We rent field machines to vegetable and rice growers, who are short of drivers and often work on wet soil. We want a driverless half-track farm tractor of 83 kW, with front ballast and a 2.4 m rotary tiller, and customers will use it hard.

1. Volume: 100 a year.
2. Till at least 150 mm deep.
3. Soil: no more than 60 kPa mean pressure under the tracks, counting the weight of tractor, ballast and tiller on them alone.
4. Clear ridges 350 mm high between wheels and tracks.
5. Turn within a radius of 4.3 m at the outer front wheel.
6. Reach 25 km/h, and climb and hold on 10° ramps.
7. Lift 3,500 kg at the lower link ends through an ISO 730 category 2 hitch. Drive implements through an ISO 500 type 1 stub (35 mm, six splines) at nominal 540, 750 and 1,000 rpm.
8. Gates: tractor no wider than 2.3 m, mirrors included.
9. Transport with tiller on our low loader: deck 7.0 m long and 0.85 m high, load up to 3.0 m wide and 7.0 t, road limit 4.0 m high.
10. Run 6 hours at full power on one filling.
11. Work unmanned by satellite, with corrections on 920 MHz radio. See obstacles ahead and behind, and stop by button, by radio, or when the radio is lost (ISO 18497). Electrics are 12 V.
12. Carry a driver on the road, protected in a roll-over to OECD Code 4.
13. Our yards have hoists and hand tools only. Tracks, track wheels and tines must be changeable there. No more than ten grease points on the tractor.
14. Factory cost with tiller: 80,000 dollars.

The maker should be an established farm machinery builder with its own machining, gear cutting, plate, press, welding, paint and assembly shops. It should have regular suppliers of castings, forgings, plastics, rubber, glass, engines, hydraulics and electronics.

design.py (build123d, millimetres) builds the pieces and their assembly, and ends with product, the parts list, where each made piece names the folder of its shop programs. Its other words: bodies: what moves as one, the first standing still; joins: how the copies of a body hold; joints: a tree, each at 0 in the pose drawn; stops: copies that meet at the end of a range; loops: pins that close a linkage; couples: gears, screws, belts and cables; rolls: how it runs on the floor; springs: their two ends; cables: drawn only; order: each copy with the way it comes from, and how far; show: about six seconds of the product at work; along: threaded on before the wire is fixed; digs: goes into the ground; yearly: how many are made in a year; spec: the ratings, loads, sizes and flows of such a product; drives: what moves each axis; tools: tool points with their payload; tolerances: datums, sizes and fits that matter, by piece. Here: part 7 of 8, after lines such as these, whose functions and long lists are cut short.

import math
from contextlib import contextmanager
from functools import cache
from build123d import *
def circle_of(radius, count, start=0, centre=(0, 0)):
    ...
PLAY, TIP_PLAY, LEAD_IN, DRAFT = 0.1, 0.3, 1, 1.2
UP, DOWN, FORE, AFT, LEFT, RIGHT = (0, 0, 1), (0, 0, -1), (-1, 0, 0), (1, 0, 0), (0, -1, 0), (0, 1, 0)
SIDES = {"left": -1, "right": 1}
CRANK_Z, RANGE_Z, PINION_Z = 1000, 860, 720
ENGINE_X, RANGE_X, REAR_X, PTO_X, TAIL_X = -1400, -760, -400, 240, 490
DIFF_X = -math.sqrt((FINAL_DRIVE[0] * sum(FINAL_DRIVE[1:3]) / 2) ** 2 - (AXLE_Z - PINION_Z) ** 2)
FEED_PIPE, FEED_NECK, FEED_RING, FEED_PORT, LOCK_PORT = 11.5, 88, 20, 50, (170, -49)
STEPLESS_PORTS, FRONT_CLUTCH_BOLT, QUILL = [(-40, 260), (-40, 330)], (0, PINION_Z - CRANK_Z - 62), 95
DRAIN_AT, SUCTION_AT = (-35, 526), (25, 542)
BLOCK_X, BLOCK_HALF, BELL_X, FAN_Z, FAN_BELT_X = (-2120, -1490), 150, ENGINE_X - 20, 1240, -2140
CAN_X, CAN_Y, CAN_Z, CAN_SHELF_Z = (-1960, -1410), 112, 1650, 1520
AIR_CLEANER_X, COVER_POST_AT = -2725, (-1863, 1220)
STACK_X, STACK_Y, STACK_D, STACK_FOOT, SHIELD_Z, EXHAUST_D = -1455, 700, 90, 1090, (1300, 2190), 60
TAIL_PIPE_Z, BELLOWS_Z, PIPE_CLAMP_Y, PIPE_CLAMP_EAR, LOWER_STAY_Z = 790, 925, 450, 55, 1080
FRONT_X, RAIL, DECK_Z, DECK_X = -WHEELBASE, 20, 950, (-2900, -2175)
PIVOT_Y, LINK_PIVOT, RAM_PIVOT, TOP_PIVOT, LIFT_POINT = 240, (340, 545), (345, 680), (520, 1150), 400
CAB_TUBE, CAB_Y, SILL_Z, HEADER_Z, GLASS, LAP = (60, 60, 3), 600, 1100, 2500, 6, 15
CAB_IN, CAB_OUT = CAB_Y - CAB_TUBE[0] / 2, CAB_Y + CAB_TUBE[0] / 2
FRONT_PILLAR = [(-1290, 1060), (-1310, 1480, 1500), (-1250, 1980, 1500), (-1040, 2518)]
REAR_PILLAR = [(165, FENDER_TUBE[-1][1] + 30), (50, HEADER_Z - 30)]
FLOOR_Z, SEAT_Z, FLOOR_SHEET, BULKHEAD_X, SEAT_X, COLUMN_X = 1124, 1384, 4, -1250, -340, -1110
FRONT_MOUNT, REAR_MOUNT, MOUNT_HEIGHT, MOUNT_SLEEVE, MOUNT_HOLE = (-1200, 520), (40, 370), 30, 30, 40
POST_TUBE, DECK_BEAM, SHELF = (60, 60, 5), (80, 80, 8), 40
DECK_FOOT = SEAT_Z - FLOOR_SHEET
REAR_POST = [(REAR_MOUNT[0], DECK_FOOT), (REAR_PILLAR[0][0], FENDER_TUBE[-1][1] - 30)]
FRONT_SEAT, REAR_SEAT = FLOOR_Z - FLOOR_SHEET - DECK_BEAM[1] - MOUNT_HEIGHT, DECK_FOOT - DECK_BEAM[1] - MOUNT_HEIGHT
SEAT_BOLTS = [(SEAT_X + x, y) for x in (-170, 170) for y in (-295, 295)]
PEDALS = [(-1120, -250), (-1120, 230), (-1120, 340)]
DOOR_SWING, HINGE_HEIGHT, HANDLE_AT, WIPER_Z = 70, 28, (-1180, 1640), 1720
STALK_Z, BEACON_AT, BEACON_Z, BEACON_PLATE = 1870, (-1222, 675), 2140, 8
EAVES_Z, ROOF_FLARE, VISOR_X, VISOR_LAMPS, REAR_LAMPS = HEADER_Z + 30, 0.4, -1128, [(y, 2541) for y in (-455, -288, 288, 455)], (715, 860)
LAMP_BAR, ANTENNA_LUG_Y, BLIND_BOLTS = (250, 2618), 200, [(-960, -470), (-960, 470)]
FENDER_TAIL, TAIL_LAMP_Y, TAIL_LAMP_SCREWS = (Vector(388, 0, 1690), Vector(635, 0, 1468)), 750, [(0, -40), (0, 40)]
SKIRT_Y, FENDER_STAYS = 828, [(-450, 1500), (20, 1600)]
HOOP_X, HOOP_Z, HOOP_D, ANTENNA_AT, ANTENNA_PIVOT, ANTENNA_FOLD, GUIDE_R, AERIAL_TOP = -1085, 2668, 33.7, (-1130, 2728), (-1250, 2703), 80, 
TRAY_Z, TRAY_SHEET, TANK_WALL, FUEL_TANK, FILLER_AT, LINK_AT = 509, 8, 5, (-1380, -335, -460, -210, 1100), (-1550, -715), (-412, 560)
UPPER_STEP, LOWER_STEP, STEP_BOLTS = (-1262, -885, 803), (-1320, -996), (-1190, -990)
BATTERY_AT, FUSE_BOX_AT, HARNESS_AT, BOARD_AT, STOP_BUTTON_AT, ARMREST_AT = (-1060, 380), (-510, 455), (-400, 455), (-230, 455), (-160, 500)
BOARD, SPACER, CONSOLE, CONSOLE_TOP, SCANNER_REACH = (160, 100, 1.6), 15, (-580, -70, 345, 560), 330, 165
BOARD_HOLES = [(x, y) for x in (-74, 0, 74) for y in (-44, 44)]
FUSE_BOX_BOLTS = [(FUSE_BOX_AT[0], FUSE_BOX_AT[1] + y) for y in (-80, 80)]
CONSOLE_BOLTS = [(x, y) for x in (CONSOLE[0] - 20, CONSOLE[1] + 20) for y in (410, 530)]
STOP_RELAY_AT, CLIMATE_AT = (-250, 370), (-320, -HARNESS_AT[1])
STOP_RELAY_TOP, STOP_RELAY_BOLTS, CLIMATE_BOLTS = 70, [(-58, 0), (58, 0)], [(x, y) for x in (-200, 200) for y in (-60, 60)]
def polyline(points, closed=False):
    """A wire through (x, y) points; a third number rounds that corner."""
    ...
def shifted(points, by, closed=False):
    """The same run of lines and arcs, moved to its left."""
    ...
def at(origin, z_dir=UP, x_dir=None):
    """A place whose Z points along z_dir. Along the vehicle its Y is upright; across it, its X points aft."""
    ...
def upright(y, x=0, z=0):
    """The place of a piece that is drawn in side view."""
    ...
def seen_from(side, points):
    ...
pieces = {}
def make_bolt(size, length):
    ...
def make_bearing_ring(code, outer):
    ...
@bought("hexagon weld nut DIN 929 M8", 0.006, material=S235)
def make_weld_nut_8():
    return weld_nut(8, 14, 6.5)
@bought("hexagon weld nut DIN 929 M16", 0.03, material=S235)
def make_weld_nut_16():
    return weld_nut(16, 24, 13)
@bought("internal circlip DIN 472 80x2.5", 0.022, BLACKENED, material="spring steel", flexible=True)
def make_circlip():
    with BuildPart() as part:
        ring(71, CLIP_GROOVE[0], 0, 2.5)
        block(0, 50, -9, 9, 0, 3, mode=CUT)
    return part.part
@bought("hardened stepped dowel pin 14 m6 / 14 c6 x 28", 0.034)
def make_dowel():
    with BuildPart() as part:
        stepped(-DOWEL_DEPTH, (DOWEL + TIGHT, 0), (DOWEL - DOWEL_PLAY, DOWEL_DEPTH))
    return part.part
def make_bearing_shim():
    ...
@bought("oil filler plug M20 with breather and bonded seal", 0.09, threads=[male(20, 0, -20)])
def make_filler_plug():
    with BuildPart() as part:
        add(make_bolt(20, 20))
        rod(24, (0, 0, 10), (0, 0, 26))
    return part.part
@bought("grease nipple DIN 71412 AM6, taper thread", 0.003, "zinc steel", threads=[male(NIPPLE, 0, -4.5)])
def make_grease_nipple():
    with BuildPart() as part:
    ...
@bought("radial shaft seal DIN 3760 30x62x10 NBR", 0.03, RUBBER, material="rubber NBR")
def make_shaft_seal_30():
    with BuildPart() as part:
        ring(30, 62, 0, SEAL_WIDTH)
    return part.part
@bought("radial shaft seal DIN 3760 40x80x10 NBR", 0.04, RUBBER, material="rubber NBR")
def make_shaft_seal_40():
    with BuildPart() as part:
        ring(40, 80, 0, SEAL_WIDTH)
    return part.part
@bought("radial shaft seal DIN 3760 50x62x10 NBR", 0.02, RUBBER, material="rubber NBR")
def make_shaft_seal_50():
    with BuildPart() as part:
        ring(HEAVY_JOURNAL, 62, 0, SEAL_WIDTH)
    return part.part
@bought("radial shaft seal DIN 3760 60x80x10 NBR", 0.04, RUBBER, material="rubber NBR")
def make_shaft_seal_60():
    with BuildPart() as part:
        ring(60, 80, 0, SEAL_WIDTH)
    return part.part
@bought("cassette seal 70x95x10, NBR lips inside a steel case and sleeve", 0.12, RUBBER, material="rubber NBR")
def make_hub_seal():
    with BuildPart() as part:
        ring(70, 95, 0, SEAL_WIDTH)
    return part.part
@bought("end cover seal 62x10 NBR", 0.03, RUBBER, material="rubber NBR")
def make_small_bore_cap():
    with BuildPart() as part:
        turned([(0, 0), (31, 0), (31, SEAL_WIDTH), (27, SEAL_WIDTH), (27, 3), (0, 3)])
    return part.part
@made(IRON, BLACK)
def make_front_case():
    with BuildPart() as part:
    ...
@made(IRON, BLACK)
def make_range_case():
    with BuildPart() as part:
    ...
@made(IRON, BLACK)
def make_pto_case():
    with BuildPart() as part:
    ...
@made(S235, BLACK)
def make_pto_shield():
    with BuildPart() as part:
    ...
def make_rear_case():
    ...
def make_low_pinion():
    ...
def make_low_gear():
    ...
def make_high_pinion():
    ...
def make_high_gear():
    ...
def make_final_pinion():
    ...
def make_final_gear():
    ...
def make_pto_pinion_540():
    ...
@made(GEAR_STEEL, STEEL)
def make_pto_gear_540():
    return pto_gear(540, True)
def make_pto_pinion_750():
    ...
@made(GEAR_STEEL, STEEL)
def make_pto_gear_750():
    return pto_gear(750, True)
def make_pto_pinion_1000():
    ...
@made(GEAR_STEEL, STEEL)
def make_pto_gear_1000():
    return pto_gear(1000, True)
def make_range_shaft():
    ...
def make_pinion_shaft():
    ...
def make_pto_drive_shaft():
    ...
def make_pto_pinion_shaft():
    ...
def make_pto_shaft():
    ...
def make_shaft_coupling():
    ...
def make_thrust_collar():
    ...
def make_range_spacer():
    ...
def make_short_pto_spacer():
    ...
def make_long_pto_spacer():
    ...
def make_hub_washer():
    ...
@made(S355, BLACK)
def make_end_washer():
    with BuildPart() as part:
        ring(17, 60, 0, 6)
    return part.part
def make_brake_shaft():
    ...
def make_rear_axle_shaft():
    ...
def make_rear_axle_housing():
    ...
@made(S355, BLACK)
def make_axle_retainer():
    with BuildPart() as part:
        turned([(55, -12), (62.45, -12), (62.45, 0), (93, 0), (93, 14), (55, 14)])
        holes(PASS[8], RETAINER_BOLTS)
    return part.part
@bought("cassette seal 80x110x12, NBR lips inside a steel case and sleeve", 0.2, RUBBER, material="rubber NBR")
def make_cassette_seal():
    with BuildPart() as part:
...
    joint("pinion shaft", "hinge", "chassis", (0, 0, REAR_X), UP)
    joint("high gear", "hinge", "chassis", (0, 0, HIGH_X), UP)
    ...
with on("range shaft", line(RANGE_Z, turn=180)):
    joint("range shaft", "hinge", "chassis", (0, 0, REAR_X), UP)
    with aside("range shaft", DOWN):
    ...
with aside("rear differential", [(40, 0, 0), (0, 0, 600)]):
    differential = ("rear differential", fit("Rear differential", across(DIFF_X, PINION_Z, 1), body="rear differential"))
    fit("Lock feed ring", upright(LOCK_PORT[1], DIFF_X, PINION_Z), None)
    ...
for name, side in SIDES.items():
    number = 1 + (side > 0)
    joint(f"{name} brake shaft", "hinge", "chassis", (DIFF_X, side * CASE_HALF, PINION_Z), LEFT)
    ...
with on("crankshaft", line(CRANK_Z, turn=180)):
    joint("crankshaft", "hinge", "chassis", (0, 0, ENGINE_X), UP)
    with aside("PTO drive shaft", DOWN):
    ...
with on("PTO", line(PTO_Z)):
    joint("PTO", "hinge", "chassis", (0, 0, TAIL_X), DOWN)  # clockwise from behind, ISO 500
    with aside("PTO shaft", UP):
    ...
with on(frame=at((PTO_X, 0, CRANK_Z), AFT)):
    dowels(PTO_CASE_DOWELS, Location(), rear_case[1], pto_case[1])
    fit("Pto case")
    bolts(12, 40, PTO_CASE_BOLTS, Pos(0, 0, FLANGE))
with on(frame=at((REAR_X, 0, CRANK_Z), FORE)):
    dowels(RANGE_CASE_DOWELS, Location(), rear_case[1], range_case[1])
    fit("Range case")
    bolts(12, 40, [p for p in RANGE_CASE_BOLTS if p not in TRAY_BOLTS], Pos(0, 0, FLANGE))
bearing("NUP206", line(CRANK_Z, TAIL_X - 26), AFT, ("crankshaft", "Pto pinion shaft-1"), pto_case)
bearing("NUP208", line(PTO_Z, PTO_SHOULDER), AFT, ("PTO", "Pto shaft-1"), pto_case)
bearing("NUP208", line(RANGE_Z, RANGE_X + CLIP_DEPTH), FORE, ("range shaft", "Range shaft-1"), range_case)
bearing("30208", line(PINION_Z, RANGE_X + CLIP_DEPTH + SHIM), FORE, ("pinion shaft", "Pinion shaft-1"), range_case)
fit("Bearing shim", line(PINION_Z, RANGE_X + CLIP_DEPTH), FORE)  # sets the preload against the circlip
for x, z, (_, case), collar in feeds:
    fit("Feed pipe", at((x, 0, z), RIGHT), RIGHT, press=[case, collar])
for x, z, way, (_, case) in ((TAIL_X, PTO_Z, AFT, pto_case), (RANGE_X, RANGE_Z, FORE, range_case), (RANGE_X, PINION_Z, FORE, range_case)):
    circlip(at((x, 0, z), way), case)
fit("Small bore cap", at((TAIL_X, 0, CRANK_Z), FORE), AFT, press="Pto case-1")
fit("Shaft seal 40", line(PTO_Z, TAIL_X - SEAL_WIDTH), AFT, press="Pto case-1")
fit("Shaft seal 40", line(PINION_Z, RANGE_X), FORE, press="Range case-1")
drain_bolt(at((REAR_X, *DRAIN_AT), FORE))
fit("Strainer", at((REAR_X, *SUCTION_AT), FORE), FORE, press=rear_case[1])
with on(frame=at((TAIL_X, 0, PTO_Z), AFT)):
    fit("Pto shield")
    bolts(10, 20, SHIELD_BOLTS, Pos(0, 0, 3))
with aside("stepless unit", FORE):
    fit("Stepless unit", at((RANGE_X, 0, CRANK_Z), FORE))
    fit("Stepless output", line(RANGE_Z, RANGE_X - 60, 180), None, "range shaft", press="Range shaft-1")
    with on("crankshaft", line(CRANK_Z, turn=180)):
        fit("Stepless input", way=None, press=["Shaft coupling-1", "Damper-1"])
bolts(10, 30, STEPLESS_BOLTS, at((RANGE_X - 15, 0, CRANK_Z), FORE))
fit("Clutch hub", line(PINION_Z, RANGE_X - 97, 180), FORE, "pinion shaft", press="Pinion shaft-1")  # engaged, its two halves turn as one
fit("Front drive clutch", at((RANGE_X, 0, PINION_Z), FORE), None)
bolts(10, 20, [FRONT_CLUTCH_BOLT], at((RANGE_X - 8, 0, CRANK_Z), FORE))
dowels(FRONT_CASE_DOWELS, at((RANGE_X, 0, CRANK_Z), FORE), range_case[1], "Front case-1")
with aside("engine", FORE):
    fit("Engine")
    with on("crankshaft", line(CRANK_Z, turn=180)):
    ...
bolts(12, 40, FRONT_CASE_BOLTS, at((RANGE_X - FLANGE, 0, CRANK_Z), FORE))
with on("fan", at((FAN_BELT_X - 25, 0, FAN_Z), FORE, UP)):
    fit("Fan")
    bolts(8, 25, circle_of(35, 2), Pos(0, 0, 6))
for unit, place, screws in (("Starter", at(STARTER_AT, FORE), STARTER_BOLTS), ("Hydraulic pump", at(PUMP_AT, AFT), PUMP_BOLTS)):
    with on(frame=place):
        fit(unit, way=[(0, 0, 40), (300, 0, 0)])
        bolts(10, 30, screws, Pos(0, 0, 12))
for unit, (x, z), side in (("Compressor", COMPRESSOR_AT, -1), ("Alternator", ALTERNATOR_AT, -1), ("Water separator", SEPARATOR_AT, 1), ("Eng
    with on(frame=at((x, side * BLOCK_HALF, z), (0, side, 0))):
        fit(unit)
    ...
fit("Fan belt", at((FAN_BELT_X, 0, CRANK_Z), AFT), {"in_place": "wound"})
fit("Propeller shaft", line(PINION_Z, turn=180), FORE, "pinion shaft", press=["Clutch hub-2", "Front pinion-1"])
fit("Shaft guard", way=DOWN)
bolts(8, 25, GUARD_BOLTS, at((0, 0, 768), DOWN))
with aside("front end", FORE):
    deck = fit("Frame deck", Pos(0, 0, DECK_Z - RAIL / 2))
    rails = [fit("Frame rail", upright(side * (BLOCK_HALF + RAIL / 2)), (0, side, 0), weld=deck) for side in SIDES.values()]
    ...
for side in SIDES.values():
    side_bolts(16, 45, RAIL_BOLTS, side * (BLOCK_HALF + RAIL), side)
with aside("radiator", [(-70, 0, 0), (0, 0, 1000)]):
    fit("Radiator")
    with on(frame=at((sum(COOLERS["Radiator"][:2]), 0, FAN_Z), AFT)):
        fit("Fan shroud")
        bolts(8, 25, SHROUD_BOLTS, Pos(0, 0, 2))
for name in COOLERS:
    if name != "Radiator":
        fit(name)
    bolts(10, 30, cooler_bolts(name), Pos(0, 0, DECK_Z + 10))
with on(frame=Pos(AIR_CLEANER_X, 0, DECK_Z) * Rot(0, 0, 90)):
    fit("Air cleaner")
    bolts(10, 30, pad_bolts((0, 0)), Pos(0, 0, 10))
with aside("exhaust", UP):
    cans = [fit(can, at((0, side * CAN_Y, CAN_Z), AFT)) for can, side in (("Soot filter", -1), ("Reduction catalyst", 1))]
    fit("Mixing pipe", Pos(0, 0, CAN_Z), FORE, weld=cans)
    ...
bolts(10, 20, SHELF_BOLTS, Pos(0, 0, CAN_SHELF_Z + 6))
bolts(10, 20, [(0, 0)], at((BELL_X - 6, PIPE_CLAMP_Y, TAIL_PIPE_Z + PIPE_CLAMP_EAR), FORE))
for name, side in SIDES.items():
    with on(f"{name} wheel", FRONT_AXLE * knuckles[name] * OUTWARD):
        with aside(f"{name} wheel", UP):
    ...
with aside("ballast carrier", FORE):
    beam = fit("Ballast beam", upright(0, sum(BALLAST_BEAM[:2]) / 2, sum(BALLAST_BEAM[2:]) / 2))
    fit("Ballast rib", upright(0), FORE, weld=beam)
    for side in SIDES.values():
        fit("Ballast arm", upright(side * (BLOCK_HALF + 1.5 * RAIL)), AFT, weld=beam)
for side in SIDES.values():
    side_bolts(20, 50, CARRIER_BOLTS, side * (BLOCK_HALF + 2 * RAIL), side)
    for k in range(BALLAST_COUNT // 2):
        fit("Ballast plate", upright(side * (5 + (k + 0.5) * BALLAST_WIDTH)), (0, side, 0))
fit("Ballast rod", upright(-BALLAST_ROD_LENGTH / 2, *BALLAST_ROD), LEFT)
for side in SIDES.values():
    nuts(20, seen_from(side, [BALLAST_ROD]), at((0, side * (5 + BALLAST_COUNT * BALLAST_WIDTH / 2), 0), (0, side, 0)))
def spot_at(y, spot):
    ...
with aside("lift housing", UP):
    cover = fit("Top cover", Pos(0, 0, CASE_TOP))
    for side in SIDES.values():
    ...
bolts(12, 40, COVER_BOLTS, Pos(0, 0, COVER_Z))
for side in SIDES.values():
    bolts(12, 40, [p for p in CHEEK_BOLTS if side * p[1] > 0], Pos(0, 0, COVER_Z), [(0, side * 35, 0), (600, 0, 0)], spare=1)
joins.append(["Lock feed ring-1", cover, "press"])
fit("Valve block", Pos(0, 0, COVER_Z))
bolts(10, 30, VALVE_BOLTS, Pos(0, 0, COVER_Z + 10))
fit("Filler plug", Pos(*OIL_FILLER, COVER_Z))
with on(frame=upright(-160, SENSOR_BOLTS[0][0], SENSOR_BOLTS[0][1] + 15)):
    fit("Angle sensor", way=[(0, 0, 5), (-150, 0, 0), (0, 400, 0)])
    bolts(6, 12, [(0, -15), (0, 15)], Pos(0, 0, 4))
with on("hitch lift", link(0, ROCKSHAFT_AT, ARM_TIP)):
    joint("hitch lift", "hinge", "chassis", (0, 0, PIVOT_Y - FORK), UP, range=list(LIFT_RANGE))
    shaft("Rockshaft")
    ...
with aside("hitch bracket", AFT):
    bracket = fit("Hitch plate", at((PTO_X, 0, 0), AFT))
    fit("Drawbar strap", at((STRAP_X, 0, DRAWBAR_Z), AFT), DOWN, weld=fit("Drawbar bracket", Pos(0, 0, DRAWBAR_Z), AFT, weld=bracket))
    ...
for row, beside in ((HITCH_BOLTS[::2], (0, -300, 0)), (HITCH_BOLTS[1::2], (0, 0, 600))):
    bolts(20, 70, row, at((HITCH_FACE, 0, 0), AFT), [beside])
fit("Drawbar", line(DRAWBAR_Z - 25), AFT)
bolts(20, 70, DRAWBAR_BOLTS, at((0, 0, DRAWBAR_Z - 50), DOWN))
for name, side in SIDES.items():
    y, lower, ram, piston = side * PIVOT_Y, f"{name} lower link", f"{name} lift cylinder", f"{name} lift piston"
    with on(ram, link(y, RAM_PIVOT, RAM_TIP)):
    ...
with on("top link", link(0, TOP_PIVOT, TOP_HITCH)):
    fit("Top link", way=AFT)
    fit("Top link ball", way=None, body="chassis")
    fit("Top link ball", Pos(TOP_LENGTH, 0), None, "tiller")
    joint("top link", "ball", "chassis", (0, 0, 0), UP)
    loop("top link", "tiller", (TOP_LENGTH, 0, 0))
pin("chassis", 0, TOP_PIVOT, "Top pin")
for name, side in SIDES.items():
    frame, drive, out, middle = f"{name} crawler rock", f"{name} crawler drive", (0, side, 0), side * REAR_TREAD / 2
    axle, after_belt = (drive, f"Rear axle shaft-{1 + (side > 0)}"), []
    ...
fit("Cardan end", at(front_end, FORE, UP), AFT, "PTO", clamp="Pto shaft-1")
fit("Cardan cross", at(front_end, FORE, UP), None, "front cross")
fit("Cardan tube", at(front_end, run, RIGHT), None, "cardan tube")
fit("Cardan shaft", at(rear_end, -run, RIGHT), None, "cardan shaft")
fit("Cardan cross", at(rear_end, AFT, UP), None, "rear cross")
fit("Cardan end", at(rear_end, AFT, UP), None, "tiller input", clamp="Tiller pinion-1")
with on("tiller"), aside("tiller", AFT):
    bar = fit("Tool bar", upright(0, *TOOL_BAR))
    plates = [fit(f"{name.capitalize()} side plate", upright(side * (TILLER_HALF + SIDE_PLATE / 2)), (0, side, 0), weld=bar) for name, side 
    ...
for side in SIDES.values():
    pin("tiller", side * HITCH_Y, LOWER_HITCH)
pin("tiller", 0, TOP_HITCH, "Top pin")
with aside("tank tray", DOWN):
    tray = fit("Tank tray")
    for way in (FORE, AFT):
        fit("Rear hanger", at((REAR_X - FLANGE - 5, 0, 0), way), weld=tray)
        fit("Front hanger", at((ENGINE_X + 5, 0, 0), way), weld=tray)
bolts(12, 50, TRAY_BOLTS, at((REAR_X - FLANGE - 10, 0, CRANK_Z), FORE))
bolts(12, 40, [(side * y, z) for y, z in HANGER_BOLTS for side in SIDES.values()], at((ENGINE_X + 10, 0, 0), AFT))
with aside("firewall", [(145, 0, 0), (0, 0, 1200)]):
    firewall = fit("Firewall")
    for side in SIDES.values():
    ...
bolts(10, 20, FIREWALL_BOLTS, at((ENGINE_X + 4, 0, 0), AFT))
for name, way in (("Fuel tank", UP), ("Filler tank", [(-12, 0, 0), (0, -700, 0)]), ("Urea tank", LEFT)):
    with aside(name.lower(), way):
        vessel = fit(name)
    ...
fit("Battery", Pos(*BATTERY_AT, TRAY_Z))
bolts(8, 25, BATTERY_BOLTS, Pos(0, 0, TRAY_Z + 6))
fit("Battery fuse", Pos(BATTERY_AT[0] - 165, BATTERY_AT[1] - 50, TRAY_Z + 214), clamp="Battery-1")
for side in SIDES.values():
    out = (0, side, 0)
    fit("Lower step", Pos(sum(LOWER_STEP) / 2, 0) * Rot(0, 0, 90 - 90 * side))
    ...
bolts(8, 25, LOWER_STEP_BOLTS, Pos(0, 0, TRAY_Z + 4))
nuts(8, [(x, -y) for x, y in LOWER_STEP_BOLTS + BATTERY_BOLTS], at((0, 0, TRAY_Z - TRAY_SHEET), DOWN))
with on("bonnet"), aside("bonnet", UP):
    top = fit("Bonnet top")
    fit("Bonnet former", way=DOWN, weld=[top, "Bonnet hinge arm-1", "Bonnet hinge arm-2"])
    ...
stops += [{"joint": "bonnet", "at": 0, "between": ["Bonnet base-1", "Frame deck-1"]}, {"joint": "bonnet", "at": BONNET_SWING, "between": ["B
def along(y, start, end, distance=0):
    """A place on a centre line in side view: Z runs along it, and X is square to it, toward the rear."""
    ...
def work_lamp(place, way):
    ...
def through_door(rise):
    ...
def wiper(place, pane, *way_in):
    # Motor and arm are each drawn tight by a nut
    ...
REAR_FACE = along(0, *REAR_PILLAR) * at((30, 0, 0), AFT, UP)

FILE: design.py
with aside("cab", UP):
    floor = fit("Cab floor")
    beams = [fit("Cab cross beam", along(0, *line_of, distance) * Rot(90, 0, 0), FORE) for line_of, distance in
             ((FRONT_PILLAR[:2], 72), (FRONT_PILLAR[2:], math.dist(FRONT_PILLAR[2][:2], FRONT_PILLAR[3]) - 30), (REAR_PILLAR, 12), (REAR_PILLAR, POST[0] + 25))]
    joins.append([floor, beams[0], "weld"])
    deck_beam = fit("Deck beam", at((REAR_MOUNT[0], 0, DECK_FOOT - DECK_BEAM[1] / 2), RIGHT, UP), DOWN, weld=floor)
    bulkhead = fit("Bulkhead", at((BULKHEAD_X, 0, 0), AFT), [(200, 0, 20), (0, 0, 300), (0, 1200, 0)], weld=floor)
    pillars, posts, headers, fender_tubes = {}, {}, {}, {}
    for name, side in SIDES.items():
        y, out = side * CAB_Y, (0, side, 0)
        wall = fit("Cab side wall", upright(side * (CAB_IN - 1)), out, weld=floor)
        pillars[side] = fit("Front pillar", upright(y), out, weld=beams[:2])
        fender_tubes[side] = fit("Fender tube", upright(y), out, weld=wall)
        fit("Door sill", at((SILL_FRONT[0], y, SILL_Z), AFT, UP), out, weld=[pillars[side], fender_tubes[side], wall])
        fit("Mount pad", at((FRONT_MOUNT[0], side * FRONT_MOUNT[1], FRONT_SEAT + MOUNT_HEIGHT + DECK_BEAM[1] / 2), RIGHT, UP), DOWN, weld=[floor, wall])
        fit("Rear post", along(y, *REAR_POST), out, weld=[deck_beam, fender_tubes[side], wall])
        posts[side] = fit("Rear pillar", along(y, *REAR_PILLAR), out, weld=[fender_tubes[side], beams[2]])
        headers[side] = fit("Door header", at((HEADER_FRONT[0], y, HEADER_Z), AFT, UP), out, weld=[pillars[side], posts[side], beams[3]])
        stays = [fit("Fender stay", at(spot_at(side * CAB_IN, spot), out), out, weld=wall) for spot in FENDER_STAYS]
        fit(f"{name.capitalize()} fender skirt", way=out, weld=stays)
        fit("Tail lamp", tail_lamp_seat(side), DOWN)
        bolts(6, 12, TAIL_LAMP_SCREWS, tail_lamp_seat(side) * Pos(0, 0, 1.5))
        fit(f"{name.capitalize()} fender", way=out, weld=fender_tubes[side])
        fit("Grab rail", at(RAIL_FOOT + Vector(0, side * CAB_OUT), Vector(out).cross(RAIL_HEAD - RAIL_FOOT), out), out, weld=pillars[side])
        fit("Beacon plate", Pos(BEACON_AT[0], side * BEACON_AT[1], BEACON_Z) * Rot(0, 0, -90 * side), out, weld=pillars[side])
        fit("Lamp stalk", at((0, 0, STALK_Z), (0, 0, side)), out, weld=pillars[side])
    rear_beacon = Pos(flank(*REAR_PILLAR, BEACON_Z, 30)[0] + BEACON_AT[1] - CAB_OUT, CAB_OUT - 4, BEACON_Z)
    fit("Beacon plate", rear_beacon * Rot(0, 0, 180), AFT, weld=posts[1])
    fit("Beacon plate", Pos(*BEACON_AT, LOWER_STAY_Z) * Rot(0, 0, -90), RIGHT, weld="Door sill-2")
    liner = fit("Roof liner", Pos(0, 0, EAVES_Z), weld=list(headers.values()))
    weld_nuts(BLIND_BOLTS, Pos(0, 0, EAVES_Z + 1.5), liner)
    fit("Visor", way=FORE, weld=liner)
    fit("Roof tail", weld=liner)
    for y, z in VISOR_LAMPS:
        work_lamp(at((VISOR_X, y, z), FORE) * Rot(0, 0, 90 if y in (-455, 288) else -90), FORE)
    bolts(8, 25, VISOR_LAMPS, at((VISOR_X + 2, 0, 0), AFT))
    roof_sides = []
    for side in SIDES.values():
        out, leaning = (0, side, 0), at((0, side * roof_side_y(EAVES_Z), EAVES_Z), (0, -1, side * ROOF_FLARE))
        with aside(f"roof side {1 + (side > 0)}", out), on(frame=leaning):
            inward, outward = (0, 0, side), (0, 0, -side)
            roof_sides.append(fit("Roof side", Pos(0, 0, side * 0.75), weld=liner))
            weld_nuts([(x, side * y) for x, y in ROOF_COVER_SCREWS], at((0, 0, side * 1.5), inward), roof_sides[-1])
            fit("Roof cover", Pos(0, 0, -side), outward)
            bolts(8, 12, seen_from(side, ROOF_COVER_SCREWS), at((0, 0, -side * 2), outward))
        fit("Roof cheek", leaning * Pos(0, 0, -side * 0.9), out, weld=roof_sides[-1])
        fit("Lamp bar", at((LAMP_BAR[0], 0, LAMP_BAR[1]), UP, out), out, weld=roof_sides[-1])
        for y in REAR_LAMPS:
            work_lamp(at((LAMP_BAR[0] - 30, side * y, LAMP_BAR[1] - 66), AFT), AFT)
        bolts(8, 25, [(LAMP_BAR[0], side * y) for y in REAR_LAMPS], Pos(0, 0, LAMP_BAR[1] + 4))
    fit("Roof", weld=roof_sides)
    hoop = fit("Antenna hoop", at((HOOP_X, 0, 0), AFT), weld=list(pillars.values()))
    for place, host, way in ((Pos(HOOP_X - HOOP_D / 2, 0, HOOP_Z) * Rot(0, 0, 180), hoop, FORE), (Pos(140, 0, EAVES_Z - 2.5), liner, AFT)):
        fit("Scanner bracket", place, way, weld=host)
        fit("Scanner", place * Pos(SCANNER_REACH, 0, -2.5), way)
        bolts(6, 12, [(SCANNER_REACH, y) for y in (-25, 25)], place * Pos(0, 0, 2.5))
    for side in SIDES.values():
        fit("Antenna bracket", upright(side * (ANTENNA_LUG_Y + 8)), (-1, 0, 1.05), weld=hoop)
        reach = Vector(-0.62, side * 0.78).normalized()
        arm = fit("Mirror arm", at((HOOP_X, side * HOOP_Y, 0), reach.cross(Vector(UP)), reach), (0, side, 0), weld=hoop)
        fit("Mirror bracket", at((HOOP_X, side * HOOP_Y, 0), reach.cross(Vector(UP)), reach), [reach * 20 + Vector(DOWN), (0, side * 600, 0)], weld=[arm, hoop])
        fit("Mirror", Pos(Vector(HOOP_X, side * HOOP_Y, MIRROR_ARM[-1][1]) + reach * MIRROR_ARM[-1][0]), [(0, 0, -50), (0, side * 400, 0)], clamp=arm)
        with on(frame=Pos(LAMP_STALK[-1][0] + 10, side * LAMP_STALK[-1][1], STALK_Z)):
            housing = fit("Stalk lamp", way=FORE, clamp=f"Lamp stalk-{1 + (side > 0)}")
            fit("Indicator", way=FORE, glue=housing)
            fit("Lamp lens", at((-35, 0, 200), FORE), FORE, press=housing)
    for place in (Pos(BEACON_AT[0], -BEACON_AT[1], BEACON_Z), rear_beacon):
        fit("Status lamp", place * Pos(0, 0, BEACON_PLATE), FORE if place.position.X < 0 else AFT)
        bolts(10, 20, [(0, 0)], place * at((0, 0, 0), DOWN))
    with on("antenna"):
        with aside("roof unit", UP), on(frame=Pos(spot_at(0, ANTENNA_AT))):
            base = fit("Antenna base")
            for side in SIDES.values():
                fit("Antenna lug", upright(side * ANTENNA_LUG_Y, -ANTENNA_AT[0], -ANTENNA_AT[1]), DOWN, weld=base)
            rim = Pos(0, 0, ANTENNA_TRAY[2])
            fit("Cover gasket", rim, glue=fit("Antenna tray", rim * Rot(180, 0, 0)))
            for unit, centre in ROOF_UNITS.items():
                fit(unit, Pos(*centre, 3))
                bolts(6, 12, unit_bolts(centre), Pos(0, 0, 7))
            for k, spot in enumerate(ANTENNA_POSTS):
                fit("Antenna post", Pos(*spot, 3), None if k else UP)
            lid = rim * Pos(0, 0, GASKET_GAP)
            fit("Aerial", lid * Pos(*AERIAL_AT, ANTENNA_COVER[2]), press=fit("Antenna cover", lid))
            bolts(6, 12, ANTENNA_POSTS, lid * Pos(0, 0, ANTENNA_COVER[2]))
        for side in SIDES.values():
            side_bolts(10, 20, [ANTENNA_PIVOT, GUIDE_AT], side * (ANTENNA_LUG_Y + 11), side)
    joint("antenna", "hinge", "chassis", spot_at(ANTENNA_LUG_Y + 8, ANTENNA_PIVOT), LEFT, range=[0, ANTENNA_FOLD], holds_by=["Antenna bracket-2", "Antenna lug-2"])
    stops += [{"joint": "antenna", "at": angle, "between": [last("Bolt M10x20"), "Antenna bracket-2"]} for angle in (0, ANTENNA_FOLD)]

    fit("Dash cowl", at((BULKHEAD_X + 1.5 + PLAY, 0, 0), AFT), [(150, 0, 0), (0, -1500, 0)], glue=bulkhead)
    for x, y in PEDALS:
        fit("Pedal", Pos(x, y, FLOOR_Z), [(0, 0, 185), (0, 6 * y, 0)])
        bolts(8, 25, [(x + step_back, y) for step_back in (-90, -60)], Pos(0, 0, FLOOR_Z + 6))
    with on(frame=Pos(0, 0, SEAT_Z)):
        fit("Grommet", Pos(*HARNESS_AT), through_door(520), press=floor)
        fit("Grommet", Pos(*CLIMATE_AT), through_door(520), press=floor)
        fit("Climate unit", Pos(*CLIMATE_AT), through_door(520))
        bolts(8, 25, CLIMATE_BOLTS, Pos(*CLIMATE_AT, 4), through_door(520))
        fit("Stop relay", Pos(*STOP_RELAY_AT), through_door(520))
        bolts(8, 25, STOP_RELAY_BOLTS, Pos(*STOP_RELAY_AT, 4), through_door(520))
        fit("Fuse box", Pos(*FUSE_BOX_AT), through_door(520))
        bolts(8, 25, FUSE_BOX_BOLTS, Pos(0, 0, 4))
        with on(frame=Pos(*BOARD_AT)):
            for k, spot in enumerate(BOARD_HOLES):
                fit("Board spacer", Pos(*spot), None if k else through_door(520))
            fit("Controller board", Pos(0, 0, SPACER), through_door(520))
            bolts(4, 8, BOARD_HOLES, Pos(0, 0, SPACER + BOARD[2]), through_door(520))
        with aside("console", [(0, 0, 90), (0, -450, 0), (0, 0, 330), (-272, 0, 0), (0, -1500, 0)]):
            console = fit("Console")
            fit("Stop button", Pos(*STOP_BUTTON_AT, CONSOLE_TOP), press=console)
            fit("Armrest", Pos(*ARMREST_AT, CONSOLE_TOP))
            bolts(6, 12, [(x, -y) for x, y in unit_bolts(ARMREST_AT)], at((0, 0, CONSOLE_TOP - 2), DOWN))
        bolts(8, 25, CONSOLE_BOLTS, Pos(0, 0, 2), [(0, -400, 0), *through_door(520)])
        fit("Seat", Pos(SEAT_X, 0), [(0, 0, 400), (-370, 0, 0), (0, -1500, 0)])
        bolts(8, 25, SEAT_BOLTS, Pos(0, 0, 6), through_door(740))
    fit("Sun blind", Pos(BLIND_BOLTS[0][0], 0, EAVES_Z), [(100, 0, -200), (0, -1500, 0)])
    bolts(8, 12, BLIND_BOLTS, at((0, 0, EAVES_Z - 3), DOWN), [(250, 0, 300), (0, 1500, 0)])
    with on(frame=Pos(COLUMN_X, 0, FLOOR_Z)):
        fit("Steering column", way=[(90, 0, 0), *through_door(200)])
        fit("Steering wheel", WHEEL_HUB, None, "steering wheel")
        bolts(8, 25, [(0, -100), (0, 100)], Pos(0, 0, 6), [(200, 0, 0), *through_door(100)])
        with on(frame=WHEEL_HUB):
            joint("steering wheel", "hinge", "chassis", (0, 0, -30), UP, holds_by="hand")  # it meters oil to the ram
    nuts(8, [(x, -y, FLOOR_SHEET - (FLOOR_Z if x < -700 else SEAT_Z)) for x, y in FLOOR_NUTS], at((0, 0, 0), DOWN))
    wiper(wiper_seat(), fit("Windscreen", way=[(-14, 0, -24), (-900, 0, 0)], glue=list(pillars.values())))
    pane = fit("Rear window", REAR_FACE, [(25, 0, 0), (0, 0, -10), (0, -1500, 0)], glue=list(posts.values()))
    wiper(REAR_FACE * Pos(*REAR_WIPER) * Rot(0, 0, 95), pane, (-400, 0, -60), (0, -1500, 0))
    fit("Slow vehicle sign", REAR_FACE * Pos(150, -390, GLASS), AFT, glue=pane)
    fit("Lower pane", REAR_FACE, AFT, glue=beams[2])
for name, side in SIDES.items():
    for (x, y), z, way_in in ((FRONT_MOUNT, FLOOR_Z, [(60, 0, 0), (0, side * 900, 0)]), (REAR_MOUNT, SEAT_Z, [(0, 0, 480), (0, side * 900, 0)])):
        with on(frame=Pos(x, side * y, z + MOUNT_HEIGHT)):
            fit("Cab mount", at((0, 0, 0), DOWN), [(0, 0, 40), *way_in])
            fit("Hub washer", way=[(0, 0, 40), *way_in])  # it catches the cab in an overturn
            bolts(20, 180, [(0, 0)], Pos(0, 0, 6), way_in)
    with aside(f"{name} step", (0, side, 0)):
        fit("Upper step", Pos(sum(UPPER_STEP[:2]) / 2, 0) * Rot(0, 0, 90 - 90 * side), DOWN, weld=fit("Step bar", upright(side * CAB_Y)))
    bolts(10, 80, [(x, side * CAB_Y) for x in STEP_BOLTS], Pos(0, 0, SILL_Z + 30))

with on(frame=Pos(STACK_X, STACK_Y)), aside("exhaust stack", [(0, 0, 35), (-500, 0, 0), (0, 0, 1500)]):
    stack = fit("Exhaust stack", at((0, 0, 0), (0.8, 0.6, 0), (-0.6, 0.8, 0)))
    fit("Stack stay", Pos(0, 0, BEACON_Z + BEACON_PLATE), [(0, 0, -1100)], weld=stack)
    rings = [fit("Shield ring", Pos(0, 0, z), [(0, 0, -1100)], weld=stack) for z in (SHIELD_Z[1] - 120, SHIELD_Z[0] + 60)]
    fit("Heat shield", Pos(0, 0, sum(SHIELD_Z) / 2) * Rot(0, 0, 180), FORE, weld=rings)
    fit("Stack stay", Pos(0, 0, LOWER_STAY_Z + BEACON_PLATE), [(0, 0, -200)], weld=stack)
    fit("Exhaust bellows", Pos(0, 0, BELLOWS_Z), DOWN, weld=stack, clamp="Tail pipe-1")  # it lets the cab move on its mounts
bolts(10, 20, [(0, 0)], at((*BEACON_AT, LOWER_STAY_Z), DOWN))
bolts(10, 20, [(BEACON_AT[0], -BEACON_AT[1])], at((0, 0, BEACON_Z), DOWN))
for name, side in SIDES.items():
    door, out = f"{name} door", (0, side, 0)
    with on(door), aside(door, out):
        pane = fit("Door glass", upright(side * (CAB_OUT + GLASS / 2)))
        # Rail, handle, latch and hinges are screwed through the glass on soft bushes
        fit("Door rail", upright(side * (CAB_OUT - 10)), (0, -side, 0), glue=pane)
        x, lean = flank(*FRONT_PILLAR[1:3], HANDLE_AT[1], 30)
        with on(frame=at((x, side * (CAB_OUT - LATCH_FOOT), HANDLE_AT[1]), (0, -side, 0), Vector(AFT).rotate(Axis.Y, lean))):
            fit("Latch", glue=pane)
            fit("Striker", way=None, body="chassis", weld=pillars[side])
        fit("Door handle", at(spot_at(side * (CAB_OUT + GLASS), HANDLE_AT), out), out, glue=pane)
    for distance in (60, POST[0] - 55):
        with on(frame=along(side * (CAB_OUT + HINGE_HEIGHT), *REAR_PILLAR, distance) * at((6, 0, 0), (0, 0, side))):
            hinge = [fit("Door hinge", way=RIGHT, weld=posts[side]), fit("Door hinge arm", way=None, body=door, glue=pane)]
            axis = point((0, 0, 0)), heading(DOWN)
    joint(door, "hinge", "chassis", *axis, range=[0, DOOR_SWING], holds_by="hand")
    stops += [{"joint": door, "at": 0, "between": [pane, pillars[side]]}, {"joint": door, "at": DOOR_SWING, "between": hinge}]


# ---------------------------------------------------------------- 7. cables and hoses


def cable(d, colour, *points):
    """Runs through points of the chassis; a fourth entry names another body."""
    spots = [Vector(p[:3]) for p in points]
    ways = [(b - a).normalized() for a, b in zip(spots, spots[1:])]
    tangents = [ways[0], *[(a + b).normalized() for a, b in zip(ways, ways[1:])], ways[-1]]
    cables.append({"d": d, "finish": colour if "steel" in colour else f"{colour} rubber", "through": [[p[3] if len(p) > 3 else "chassis", list(p[:3]), list(way)] for p, way in zip(points, tangents)]})


def plug(x, y):
    """From a plug on the controller board upward."""
    return [(BOARD_AT[0] + x, BOARD_AT[1] + y, SEAT_Z + SPACER + BOARD[2] + z) for z in (0, 60)]


def fused(x, y):
    return [(FUSE_BOX_AT[0] + x, FUSE_BOX_AT[1] + y, SEAT_Z + z) for z in (60, 120)]


def up_pillar(y, *tenths):
    return [(x, y, z) for x, z, _ in (polyline(shifted(FRONT_PILLAR, 62 if k in (7, 8) else 37)) @ (k / 10) for k in tenths)]


def in_roof_unit(*points):
    return [(ANTENNA_AT[0] + x, y, ANTENNA_AT[1] + z, "antenna") for x, y, z in points]


def through_floor(lane):
    x, y = (*circle_of(22, 10, centre=HARNESS_AT), HARNESS_AT, *circle_of(11, 6, centre=HARNESS_AT))[lane]
    return [(x, y, SEAT_Z + z) for z in (70, 15, -20, -70)]


def switched(x):
    """From a plug on the stop relay upward."""
    return [(STOP_RELAY_AT[0] + x, STOP_RELAY_AT[1], SEAT_Z + STOP_RELAY_TOP + z) for z in (0, 50)]


def from_climate_unit(lane):
    x, y = (*circle_of(18, 5, centre=CLIMATE_AT), CLIMATE_AT)[lane]
    return [(x, y, SEAT_Z + z) for z in (30, -20, -70)]


PLUS, MINUS = ([(BATTERY_AT[0] - 165, BATTERY_AT[1] + y, TRAY_Z + z) for z in (234, 280)] for y in (-50, 50))
cable(12, "red", *PLUS, (-1250, 220, 760), (-1280, 100, 640), (-1280, -90, 640), (-1390, -160, 680), (-1500, -215, 800), (-1640, -255, 920), (-1649, -248, 1000), (-1649, -248, 1043))
cable(12, "black", *MINUS, (-1225, 380, 860), (-1225, 220, 880), (-1225, 113, 880))
cable(10, "red", (-1962, -218, 1230), (-1910, -218, 1190), (-1760, -262, 1120), (-1680, -275, 930), (-1510, -235, 800), (-1390, -175, 695), (-1265, -90, 645), (-1265, 100, 645), (-1230, 220, 760),
      *[(x + 22, y, z) for x, y, z in PLUS[::-1]])
cable(8, "red", *[(x + 40, y, z) for x, y, z in PLUS], (-1100, 330, 950), (-600, 400, 1060), *through_floor(5)[::-1], *fused(20, 0)[::-1])
cable(8, "black", *MINUS, (-1100, 430, 950), (-600, 450, 1060), *through_floor(4)[::-1], *fused(20, 30)[::-1])
cable(8, "red", *fused(0, -50), *switched(-36)[::-1])
cable(6, "black", *switched(0), *plug(-64, -34)[::-1])
cable(5, "yellow", *switched(12), (-260, 430, SEAT_Z + 150), *plug(-64, 34)[::-1])
cable(5, "yellow", *switched(36), (-165, 480, SEAT_Z + 220), (*STOP_BUTTON_AT, SEAT_Z + CONSOLE_TOP - 40))
cable(5, "black", *plug(-12, 34), (-300, 500, SEAT_Z + 180), (ARMREST_AT[0] + 80, ARMREST_AT[1], SEAT_Z + 280), (ARMREST_AT[0] + 80, ARMREST_AT[1], SEAT_Z + CONSOLE_TOP))
cable(10, "black", *plug(25, -34), (-300, 430, SEAT_Z + 130), *through_floor(9), (-330, 300, 1230), (-280, 180, 1180), (-280, 120, 1180))
cable(5, "black", *plug(-24, -34), (-330, 415, SEAT_Z + 110), *through_floor(8), (-600, 300, 1080), (-900, 230, 1000), (-950, 150, 1000), (-950, 110, 1000), (-950, 70, 1000))
cable(5, "black", *plug(20, 34), (-300, 470, SEAT_Z + 110), *through_floor(0), (-250, 250, 1290), (-80, -100, 1290), (20, -200, 1225), (70, -200, 1215), (102, -200, 1215))
cable(5, "black", *plug(26, 34), (-300, 485, SEAT_Z + 125), *through_floor(1), (-100, 450, 1270), (250, 440, 1120), (470, 450, 900), (590, 420, 890, "right lift rod"), (590, 381, 890, "right lift rod"))
cable(6, "black", *plug(-22, 34), (-330, 500, SEAT_Z + 140), *through_floor(2), (-600, 350, 1020), (-1150, 170, 800), (-1400, 170, 765), (-1520, 215, 800), (-1590, 215, 1100), (-1640, 180, 1250), (-1690, 175, 1250))
cable(6, "black", *switched(-24), (-370, 410, SEAT_Z + 140), *through_floor(6), (-620, 330, 1090), (-900, 210, 1060), (-1070, 160, 1055), (COLUMN_X, 148, 1095), (COLUMN_X, 148, FLOOR_Z))
cable(5, "red", *switched(-12), (-350, 420, SEAT_Z + 150), *through_floor(11), (-600, 335, 1020), (-1150, 180, 790), (-1400, 182, 762), (-1520, 227, 800), (-1580, 227, 1100), (-1635, 185, 1270), (-1690, 175, 1275))
cable(8, "black", *plug(-17, 34), (-340, 470, SEAT_Z + 160), *through_floor(10), (-620, 470, 1090), (-1250, 470, 1030), (-1340, 480, 1060), (-1345, 570, 1100),
      *up_pillar(CAB_OUT - 22, *range(1, 9)),
      (-1150, 638, 2370), (-1090, 640, 2375), (-1050, 660, 2430), (-1058, 668, 2500), (-1060, 668, 2640), (-1055, 590, 2690), (-1040, 300, 2678), (-1040, 205, 2685),
      (-1080, 175, 2701), (-1175, 175, 2703), (-1228, 173, 2703), (ANTENNA_PIVOT[0], 140, ANTENNA_PIVOT[1]),  # it crosses to the roof unit on the axis that this folds about
      *in_roof_unit((-98, 107, -25), (-50, 106, -29), (-5, 110, -32), (30, 110, -32), (52, 110, -22), (60, 110, 0), (60, 110, 22), (30, 70, 47), (20, 38, 47)))
cable(6, "black", *fused(-20, 30), *through_floor(3), (-600, 420, 1000), (-1150, 150, 760), (-1400, 150, 740), (-1530, 200, 750), (-1560, 240, 1100), (-1575, 300, 1500),
      (-1680, 310, 1660), (-1570, 305, 1730, "bonnet"), (-1525, 295, 1750, "bonnet"), (-1505, 270, 1770, "bonnet"), (-1535, 250, 1785, "bonnet"),  # a loop toward the hinge, clear of the exhaust
      (-1600, 255, 1775, "bonnet"), (-1700, 300, 1700, "bonnet"), (-2100, 365, 1560, "bonnet"), (-2450, 355, 1500, "bonnet"), (-2537, 355, 1500, "bonnet"))
cable(5, "black", (-2537, 355, 1500, "bonnet"), (-2450, 345, 1505, "bonnet"), (-2100, 355, 1560, "bonnet"), (-2080, 250, 1700, "bonnet"), (-2080, 0, 1720, "bonnet"),
      (-2080, -250, 1700, "bonnet"), (-2100, -365, 1560, "bonnet"), (-2450, -355, 1500, "bonnet"), (-2537, -355, 1500, "bonnet"))
# The lighting loom runs from lamp to lamp round the cab.
cable(6, "black", *fused(-20, 0), *through_floor(7), (-620, 490, 1085), (-1130, 468, 1012), (-1250, 468, 1012), (-1350, 500, 1055), (-1355, 590, 1100), *up_pillar(CAB_OUT - 12, 1, 2, 3, 4),
      (-1352, 625, 1760), (-1368, 700, 1830), (-1430, 810, 1840), (-1460, 830, 1840))
for side in SIDES.values():
    lead = lambda *points: cable(4, "black", *[(x, side * y, *rest) for x, y, *rest in points])
    lead((-1460, 830, 1900), (-1430, 810, 1900), (-1360, 700, 1905), *up_pillar(CAB_OUT - 12, 6, 7, 8, 9), (-1100, 612, 2478), (-1092, 560, 2497), (-1105, 470, 2510), (-1130, 452, 2510))
    lead((-1145, 398, 2530), (-1145, 345, 2530))
    lead((-1145, 506, 2530), (-1145, 620, 2536), (-1110, 690, 2536), (-1030, 660, 2536), *[(x, 645, 2536) for x in (-950, -880, 100, 170)], (262, 661, 2548))
    lead((262, 769, 2548), (262, 806, 2548))
    lead((-2537, 355, 1500, "bonnet"), (-2510, 350, 1470, "bonnet"), (-2560, 345, 1410, "bonnet"), (-2700, 318, 1355, "bonnet"), (-2784, 295, 1326, "bonnet"))
    lead((-1090, 73, 1210), (-1110, 130, 1190), (-1140, 186, 1175), (-1148, 190, 1140), (-1150, 210 - 10 * side, 1128))
cable(4, "black", (-1150, 260, 1128), (-1150, 310, 1128))
cable(6, "black", (-1145, 237, 2530), (-1135, 150, 2530), (-1135, -150, 2530), (-1145, -237, 2530))
for side, lane, run in ((1, 12, [(-200, 500, 1310), (-70, 560, 1345)]), (-1, 13, [(-430, 300, 1345), (-330, -380, 1300), (-200, -500, 1310), (-70, -560, 1345)])):
    lamp = tail_lamp_seat(side).position + Vector(-28, 0, -20)
    cable(5, "black", *fused(-20, -30 + 10 * side), *through_floor(lane), *run, *[(x, side * y, z) for x, y, z in ((-50, 650, 1400), (0, 680, 1530), (380, 740, 1540))], tuple(lamp))
cable(6, "black", *fused(20, -30), *through_floor(14), (-400, 300, 1330), (-360, -330, 1300), *from_climate_unit(5)[::-1])
# Scanners and status lamps have leads of their own from J3.
cable(5, "black", *plug(-19, 30), (-345, 485, SEAT_Z + 170), *through_floor(15), (-620, 480, 1075), (-1250, 460, 1020), (-1345, 470, 1050), (-1365, 605, 1100), *up_pillar(CAB_OUT - 4, *range(1, 9)),
      (-1150, 640, 2360), (-1085, 642, 2362), (-1042, 662, 2425), (-1050, 672, 2500), (-1050, 672, 2645), (-1065, 590, 2695), (-1100, 420, 2698), (-1120, 320, 2655), (-1112, 130, 2638), (-1200, 80, 2630), (-1268, 48, 2620))
cable(4, "black", (-1268, -48, 2620), (-1200, -80, 2630), (-1125, -140, 2638), (-1115, -260, 2640), (-1110, -560, 2655), (-1112, -640, 2600), (-1128, -640, 2480), (-1170, -630, 2330), (-1200, -635, 2230), (-1215, -651, 2175))
cable(5, "black", *plug(-14, 30), (-340, 455, SEAT_Z + 175), *through_floor(16), (-210, 505, 1310), (-80, 560, 1340), (-65, 650, 1400), (-40, 650, 1640), (100, 645, 1700), (300, 620, 1740), (310, 570, 1840), (215, 550, 1900), (190, 525, 2100), (195, 541, 2175))
cable(4, "black", (195, 541, 2185), (175, 520, 2260), (150, 520, 2450), (200, 400, 2505), (270, 150, 2500), (305, 48, 2495))
cable(4, "black", (-1090, -73, 1210), (-1055, -120, 1190), (-1040, -200, 1145), (-1050, -400, 1148), (-1130, -520, 1200), (-1215, -540, 1400), (-1220, -500, 1620), (-1260, -459, 1683))
cable(4, "black", *fused(0, 50), (-400, 545, SEAT_Z + 200), (-150, 564, SEAT_Z + 230), (-50, 564, SEAT_Z + 260), (0, 550, 1750), (0, 555, 1900), (5, 555, 2300), (10, 330, 2370), (70, 290, 2380))
cable(4, "black", *in_roof_unit((-25, 38, 22), (-25, 134, 22)))
cable(4, "black", *in_roof_unit((40, 172, 38), (70, 150, 70), (85, -70, 75), (95, -122, 92), (*AERIAL_AT, 118)))
# Oil: from the strainer to the pump; its large section feeds the valve block, and that the rams, brakes and clutches
cable(40, "black", (REAR_X - 35, *SUCTION_AT), (-600, *SUCTION_AT), (-800, 80, 545), (-1200, 125, 580), (-1400, 125, 585), (-1620, 240, 590), (-1840, 255, 730), (-1950, 235, 900), (-2025, 228, 1000), (-2030, 225, 1055))
cable(22, "black", (-1962, 215, 1095), (-1850, 245, 1030), (-1600, 235, 820), (-1480, 200, 705), (-1380, 135, 690), (-1200, 170, 700), (-800, 230, 950), (-500, 230, 1150), (-390, 40, 1190), (-305, 30, 1190))
for name, side in SIDES.items():
    cable(12, "black", (-115, side * 50, 1190), (-60, side * 110, 1190), (0, side * 195, 1185), (115, side * 212, 1125), (190, side * 240, 880),
          (245, side * PIVOT_Y, 790, f"{name} lift cylinder"), (292, side * PIVOT_Y, 780, f"{name} lift cylinder"))
    cable(8, "black", *[(DIFF_X, side * y, z) for y, z in ((40, 1220), (65, 1255), (190, 1225), (245, 1050), (240, 830), (240, 781))])
    x, z = ARM_TIP.X + (ROD_FOOT - ARM_TIP).X * (0.43 + 0.14 * side), ARM_TIP.Y + (ROD_FOOT - ARM_TIP).Y * (0.43 + 0.14 * side)
    cable(8, "black", (-115, 20, 1190 + 10 * side), (-50, 100, 1215 + 5 * side), (20, 195, 1210 + 5 * side), (110, 212, 1140 + 5 * side), (180, 380, 1050 + 5 * side), (380, 460, 920 + 5 * side),
          (x - 20, 440, z, "right lift rod"), (x, 381, z, "right lift rod"))
for k, (x, z, _, _) in enumerate(feeds):
    port, y = -290 + 22 * k, FEED_END - 5
    run = [(port + 30, 150, 1275), (60, 215, 1185), (190, 215, 1125), (275, 182, 1122), (x - 10, 178, 990), (x, y, z + 60), (x, y, z + FEED_PIPE / 2)]
    if x < PTO_X:
        run = [(port - 10, 160, 1260), (x + 10, 255, 1130), (x, 250, z + 25), (x, FEED_END + 25, z), (x, FEED_END, z)]
    cable(8, "black", (port, 55, 1220), (port, 70, 1265), *run)
cable(8, "black", (-290, 25, 1220), (-320, 50, 1265), (-520, 200, 1150), (-720, 200, 800), (-810, 110, PINION_Z), (-815, 42, PINION_Z))
lock_port = (DIFF_X + LOCK_PORT[0], LOCK_PORT[1])
cable(8, "black", (-130, -20, 1220), (-110, -30, 1260), (*lock_port, 1220), (*lock_port, PINION_Z + LOCK_PIPE))


def from_orbital_valve(dx, dy):
    return [(COLUMN_X + dx, dy - 148, FLOOR_Z), (COLUMN_X + dx, dy - 148, 1080), (COLUMN_X + dx - 30, dy - 160, 920)]


def along_rail(side, z):
    """Forward over the head of the rail's first bolt, and then clipped flat to the rail, where the tyre comes closest."""
    return [(x, side * (BLOCK_HALF + RAIL + off), z) for x, off in ((-2000, 18), (-2070, 18), (-2125, 8), (-2200, 8), (-2340, 8), (-2400, 8))]


# The small section feeds the orbital valve, and that the steering ram; its return charges and flushes the stepless unit, and goes through the cooler to the case.
for side in SIDES.values():
    run = [(-1230, -150, 780), (-1340, -130, 725), (-1440, -120, 715), (-1560, -110, 715), (-2050, -110, 715), (-2150, -110, 690)]
    cable(10, "black", *from_orbital_valve(10 * side, 10), *[(x, y, z - 7 * side) for x, y, z in run], (-2280, side * 50 - 60, 560, "front axle"),
          *[(x, side * 120, z, "front axle") for x, z in ((-2400, 540), (-2485, 585), (-2525, 585))])
cable(12, "black", *from_orbital_valve(10, -10), (-1250, -155, 720), (-1400, -140, 680), (-1700, -100, 640), (-1930, 100, 640), (-1980, 195, 780), (-1985, 195, 960), (-1985, 195, 1055))
charge, flush = ([(RANGE_X - along_case, y, CRANK_Z + z) for y in (-68, -110, -150)] for z, along_case in STEPLESS_PORTS)
cable(12, "black", *from_orbital_valve(-10, -10)[:2], (-1060, -192, 1010), *charge[::-1])
cable(12, "black", *flush, (-1120, -193, 920), (-1260, -165, 760), (-1400, -150, 700), (-1500, -190, 690), (-1800, -195, 740), (-1880, -182, 880), (-1945, -180, 926), *along_rail(-1, 928), (-2475, -195, 930), (-2490, -200, 960))
cable(12, "black", (-2490, 200, 960), (-2475, 195, 930), *along_rail(1, 928)[:0:-1], (-1985, 180, 900), (-1800, 190, 720), (-1500, 190, 665), (-1400, 110, 660), (-1000, 130, 680), (-700, 205, 760), (-620, 200, 800), (-600, 159, 800))
cable(5, "black", (-1810, 175, 1280), (-1880, 185, 1280), (-1910, 190, 1210), (-1900, 190, 900), (-1915, 202, 830), (-1935, 172, 750), (-2150, 125, 700), (-2300, 160, 560, "front axle"), (-2485, 140, 600, "front axle"), (-2528, 140, 600, "front axle"))
# Refrigerant: compressor, condenser, climate unit and back; coolant to the heater core and back; the lead of the compressor's clutch
cable(12, "black", (-1962, -250, 1090), (-1915, -265, 1070), (-1905, -235, 960), (-1950, -205, 916), *along_rail(-1, 913), (-2575, -180, 913), (-2605, -180, 960))
for lane, (d, *end) in enumerate(((4, (-1880, -235, 1060), (-1962, -225, 1100)), (10, (-1800, -272, 880), (-1920, -215, 897), *along_rail(-1, 899), (-2570, -200, 899), (-2605, -205, 960)), (14, (-1880, -235, 1010), (-1962, -225, 1050)),
                                  (14, (-1830, -215, 1030), (-1850, -150, 1060)), (14, (-1790, -215, 1060), (-1805, -150, 1100)))):
    run = [(-480, -205, 1200), (-700, -190, 950), (-1000, -185, 700), (-1360, -140, 630), (-1440, -160, 630), (-1540, -240, 660), (-1700, -275, 850)]
    cable(d, "black", *from_climate_unit(lane), *[(x, y, z + 15 * (lane - 2)) for x, y, z in run], *end)
# The main tank breathes into the filler head, by a hose with a barbed grommet at each end
cable(14, "black", *[tuple((TANK_VENT * Pos(0, 0, z)).position) for z in (-5, 15)], (-1375, -490, 1180), *[tuple((HEAD_VENT * Pos(0, 0, z)).position) for z in (30, -5)])
# Fuel: tank, separator, engine and back; urea to the mixing pipe; coolant to the radiator and back
cable(10, "black", (-1300, -210, 590), (-1300, -170, 590), (-1350, -120, 595), (-1440, -80, 630), (-1470, 100, 640), (-1600, 200, 650), (-1700, 200, 950), (-1700, 200, 980))
cable(10, "black", (-1740, 220, 1030), (-1790, 215, 1030), (-1820, 180, 1030), (-1820, 150, 1030))
cable(8, "black", (-1760, -150, 980), (-1755, -195, 970), (-1650, -215, 720), (-1440, -130, 570), (-1320, -130, 560), (-1250, -170, 560), (-1250, -210, 560))
cable(8, "black", (-1645, -830, 580), (-1690, -790, 585), (-1700, -330, 640), (-1790, -290, 900), (-1810, -305, 1300), (-1830, -315, 1600), (-1960, -250, 1700), (-2010, -180, 1660), (-2010, -144, CAN_Z))
cable(40, "black", (-2110, 70, 1400), (-2140, 85, 1470), (-2190, 110, 1520), (-2250, 110, 1520))
cable(40, "black", (-2250, -238, 981), (-2222, -218, 966), (-2185, -193, 962), (-2120, -190, 970), (-2087, -177, 975), (-2080, -150, 975))
# Air: cleaner, turbocharger, charge cooler, manifold; exhaust from the turbocharger to the soot filter
cable(70, "black", (AIR_CLEANER_X, 0, 1350), (-2700, -25, 1440), (-2520, -110, 1570), (-2300, -170, 1595), (-2170, -215, 1555), (-2085, -226, 1445), (-2030, -225, 1430))
cable(50, "black", (-2000, -250, 1490), (-2050, -282, 1560), (-2270, -262, 1595), (-2375, -235, 1550), (-2400, -222, 1480))
cable(50, "black", (-2400, 222, 1480), (-2378, 222, 1555), (-2280, 220, 1590), (-2150, 205, 1540), (-2100, 175, 1415), (-2050, 170, 1390))
cable(60, "stainless steel", (-1930, -225, 1510), (-1900, -248, 1590), (-1750, -258, 1620), (-1540, -258, 1640), (-1462, -212, CAN_Z), (STACK_X, -152, CAN_Z))

def copies(name, solid):
    """The piece at each of its places; a bought unit has its tapped holes entered."""
    if "grams" in pieces[name] and (found := threads_in(solid)):
        pieces[name]["threads"] = pieces[name].get("threads", []) + found
    return [place * solid for place in places[name]]


if __name__ == "__main__":
    assembly = Compound(children=[
        *copies("Rear case", make_rear_case()),  # Rear case
        *copies("Bearing NUP208 outer", make_bearing_ring("NUP208", outer=True)),  # Bearing NUP208 outer
        *copies("Bearing NUP208 inner", make_bearing_ring("NUP208", outer=False)),  # Bearing NUP208 inner
        *copies("Bearing shim", make_bearing_shim()),  # Bearing shim
        *copies("Pinion shaft", make_pinion_shaft()),  # Pinion shaft
        *copies("Thrust collar", make_thrust_collar()),  # Thrust collar
        *copies("Low gear", make_low_gear()),  # Low gear
        *copies("Range clutch", make_range_clutch()),  # Range clutch
        *copies("Range clutch sleeve", make_range_clutch_sleeve()),  # Range clutch sleeve
        *copies("Feed ring", make_feed_ring()),  # Feed ring
        *copies("High gear", make_high_gear()),  # High gear
        *copies("Bearing 32010 outer", make_bearing_ring("32010", outer=True)),  # Bearing 32010 outer
        *copies("Bearing 32010 inner", make_bearing_ring("32010", outer=False)),  # Bearing 32010 inner
        *copies("Rear bevel pinion", make_rear_bevel_pinion()),  # Rear bevel pinion
        *copies("Range shaft", make_range_shaft()),  # Range shaft
        *copies("Low pinion", make_low_pinion()),  # Low pinion
        *copies("Range spacer", make_range_spacer()),  # Range spacer
        *copies("High pinion", make_high_pinion()),  # High pinion
        *copies("Rear differential", make_rear_differential()),  # Rear differential
        *copies("Lock feed ring", make_lock_feed_ring()),  # Lock feed ring
        *copies("Rear side gear", make_rear_side_gear()),  # Rear side gear
        *copies("Bearing 32012 outer", make_bearing_ring("32012", outer=True)),  # Bearing 32012 outer
        *copies("Bearing 32012 inner", make_bearing_ring("32012", outer=False)),  # Bearing 32012 inner
        *copies("Differential quill", make_differential_quill()),  # Differential quill
        *copies("Final gear", make_final_gear()),  # Final gear
        *copies("Final pinion", make_final_pinion()),  # Final pinion
        *copies("Brake shaft", make_brake_shaft()),  # Brake shaft
        *copies("Brake hub", make_brake_hub()),  # Brake hub
        *copies("Brake", make_brake()),  # Brake
        *copies("Bolt M10x30", make_bolt(10, 30)),  # Bolt M10x30
        *copies("Rear axle housing", make_rear_axle_housing()),  # Rear axle housing
        *copies("Rear axle shaft", make_rear_axle_shaft()),  # Rear axle shaft
        *copies("Bearing 32016 outer", make_bearing_ring("32016", outer=True)),  # Bearing 32016 outer
        *copies("Bearing 32016 inner", make_bearing_ring("32016", outer=False)),  # Bearing 32016 inner
        *copies("Rear cab bracket", make_rear_cab_bracket()),  # Rear cab bracket
        *copies("Cab shelf", make_cab_shelf()),  # Cab shelf
        *copies("Bolt M16x80", make_bolt(16, 80)),  # Bolt M16x80
        *copies("Hub washer", make_hub_washer()),  # Hub washer
        *copies("Bolt M20x50", make_bolt(20, 50)),  # Bolt M20x50
        *copies("Pto drive shaft", make_pto_drive_shaft()),  # Pto drive shaft
        *copies("Shaft coupling", make_shaft_coupling()),  # Shaft coupling
        *copies("Pto clutch", make_pto_clutch()),  # Pto clutch
        *copies("Clutch hub", make_clutch_hub()),  # Clutch hub
        *copies("Pto pinion shaft", make_pto_pinion_shaft()),  # Pto pinion shaft
        *copies("Pto pinion 1000", make_pto_pinion_1000()),  # Pto pinion 1000
        *copies("Short pto spacer", make_short_pto_spacer()),  # Short pto spacer
        *copies("Pto pinion 750", make_pto_pinion_750()),  # Pto pinion 750
        *copies("Pto pinion 540", make_pto_pinion_540()),  # Pto pinion 540
        *copies("Long pto spacer", make_long_pto_spacer()),  # Long pto spacer
        *copies("Pto shaft", make_pto_shaft()),  # Pto shaft
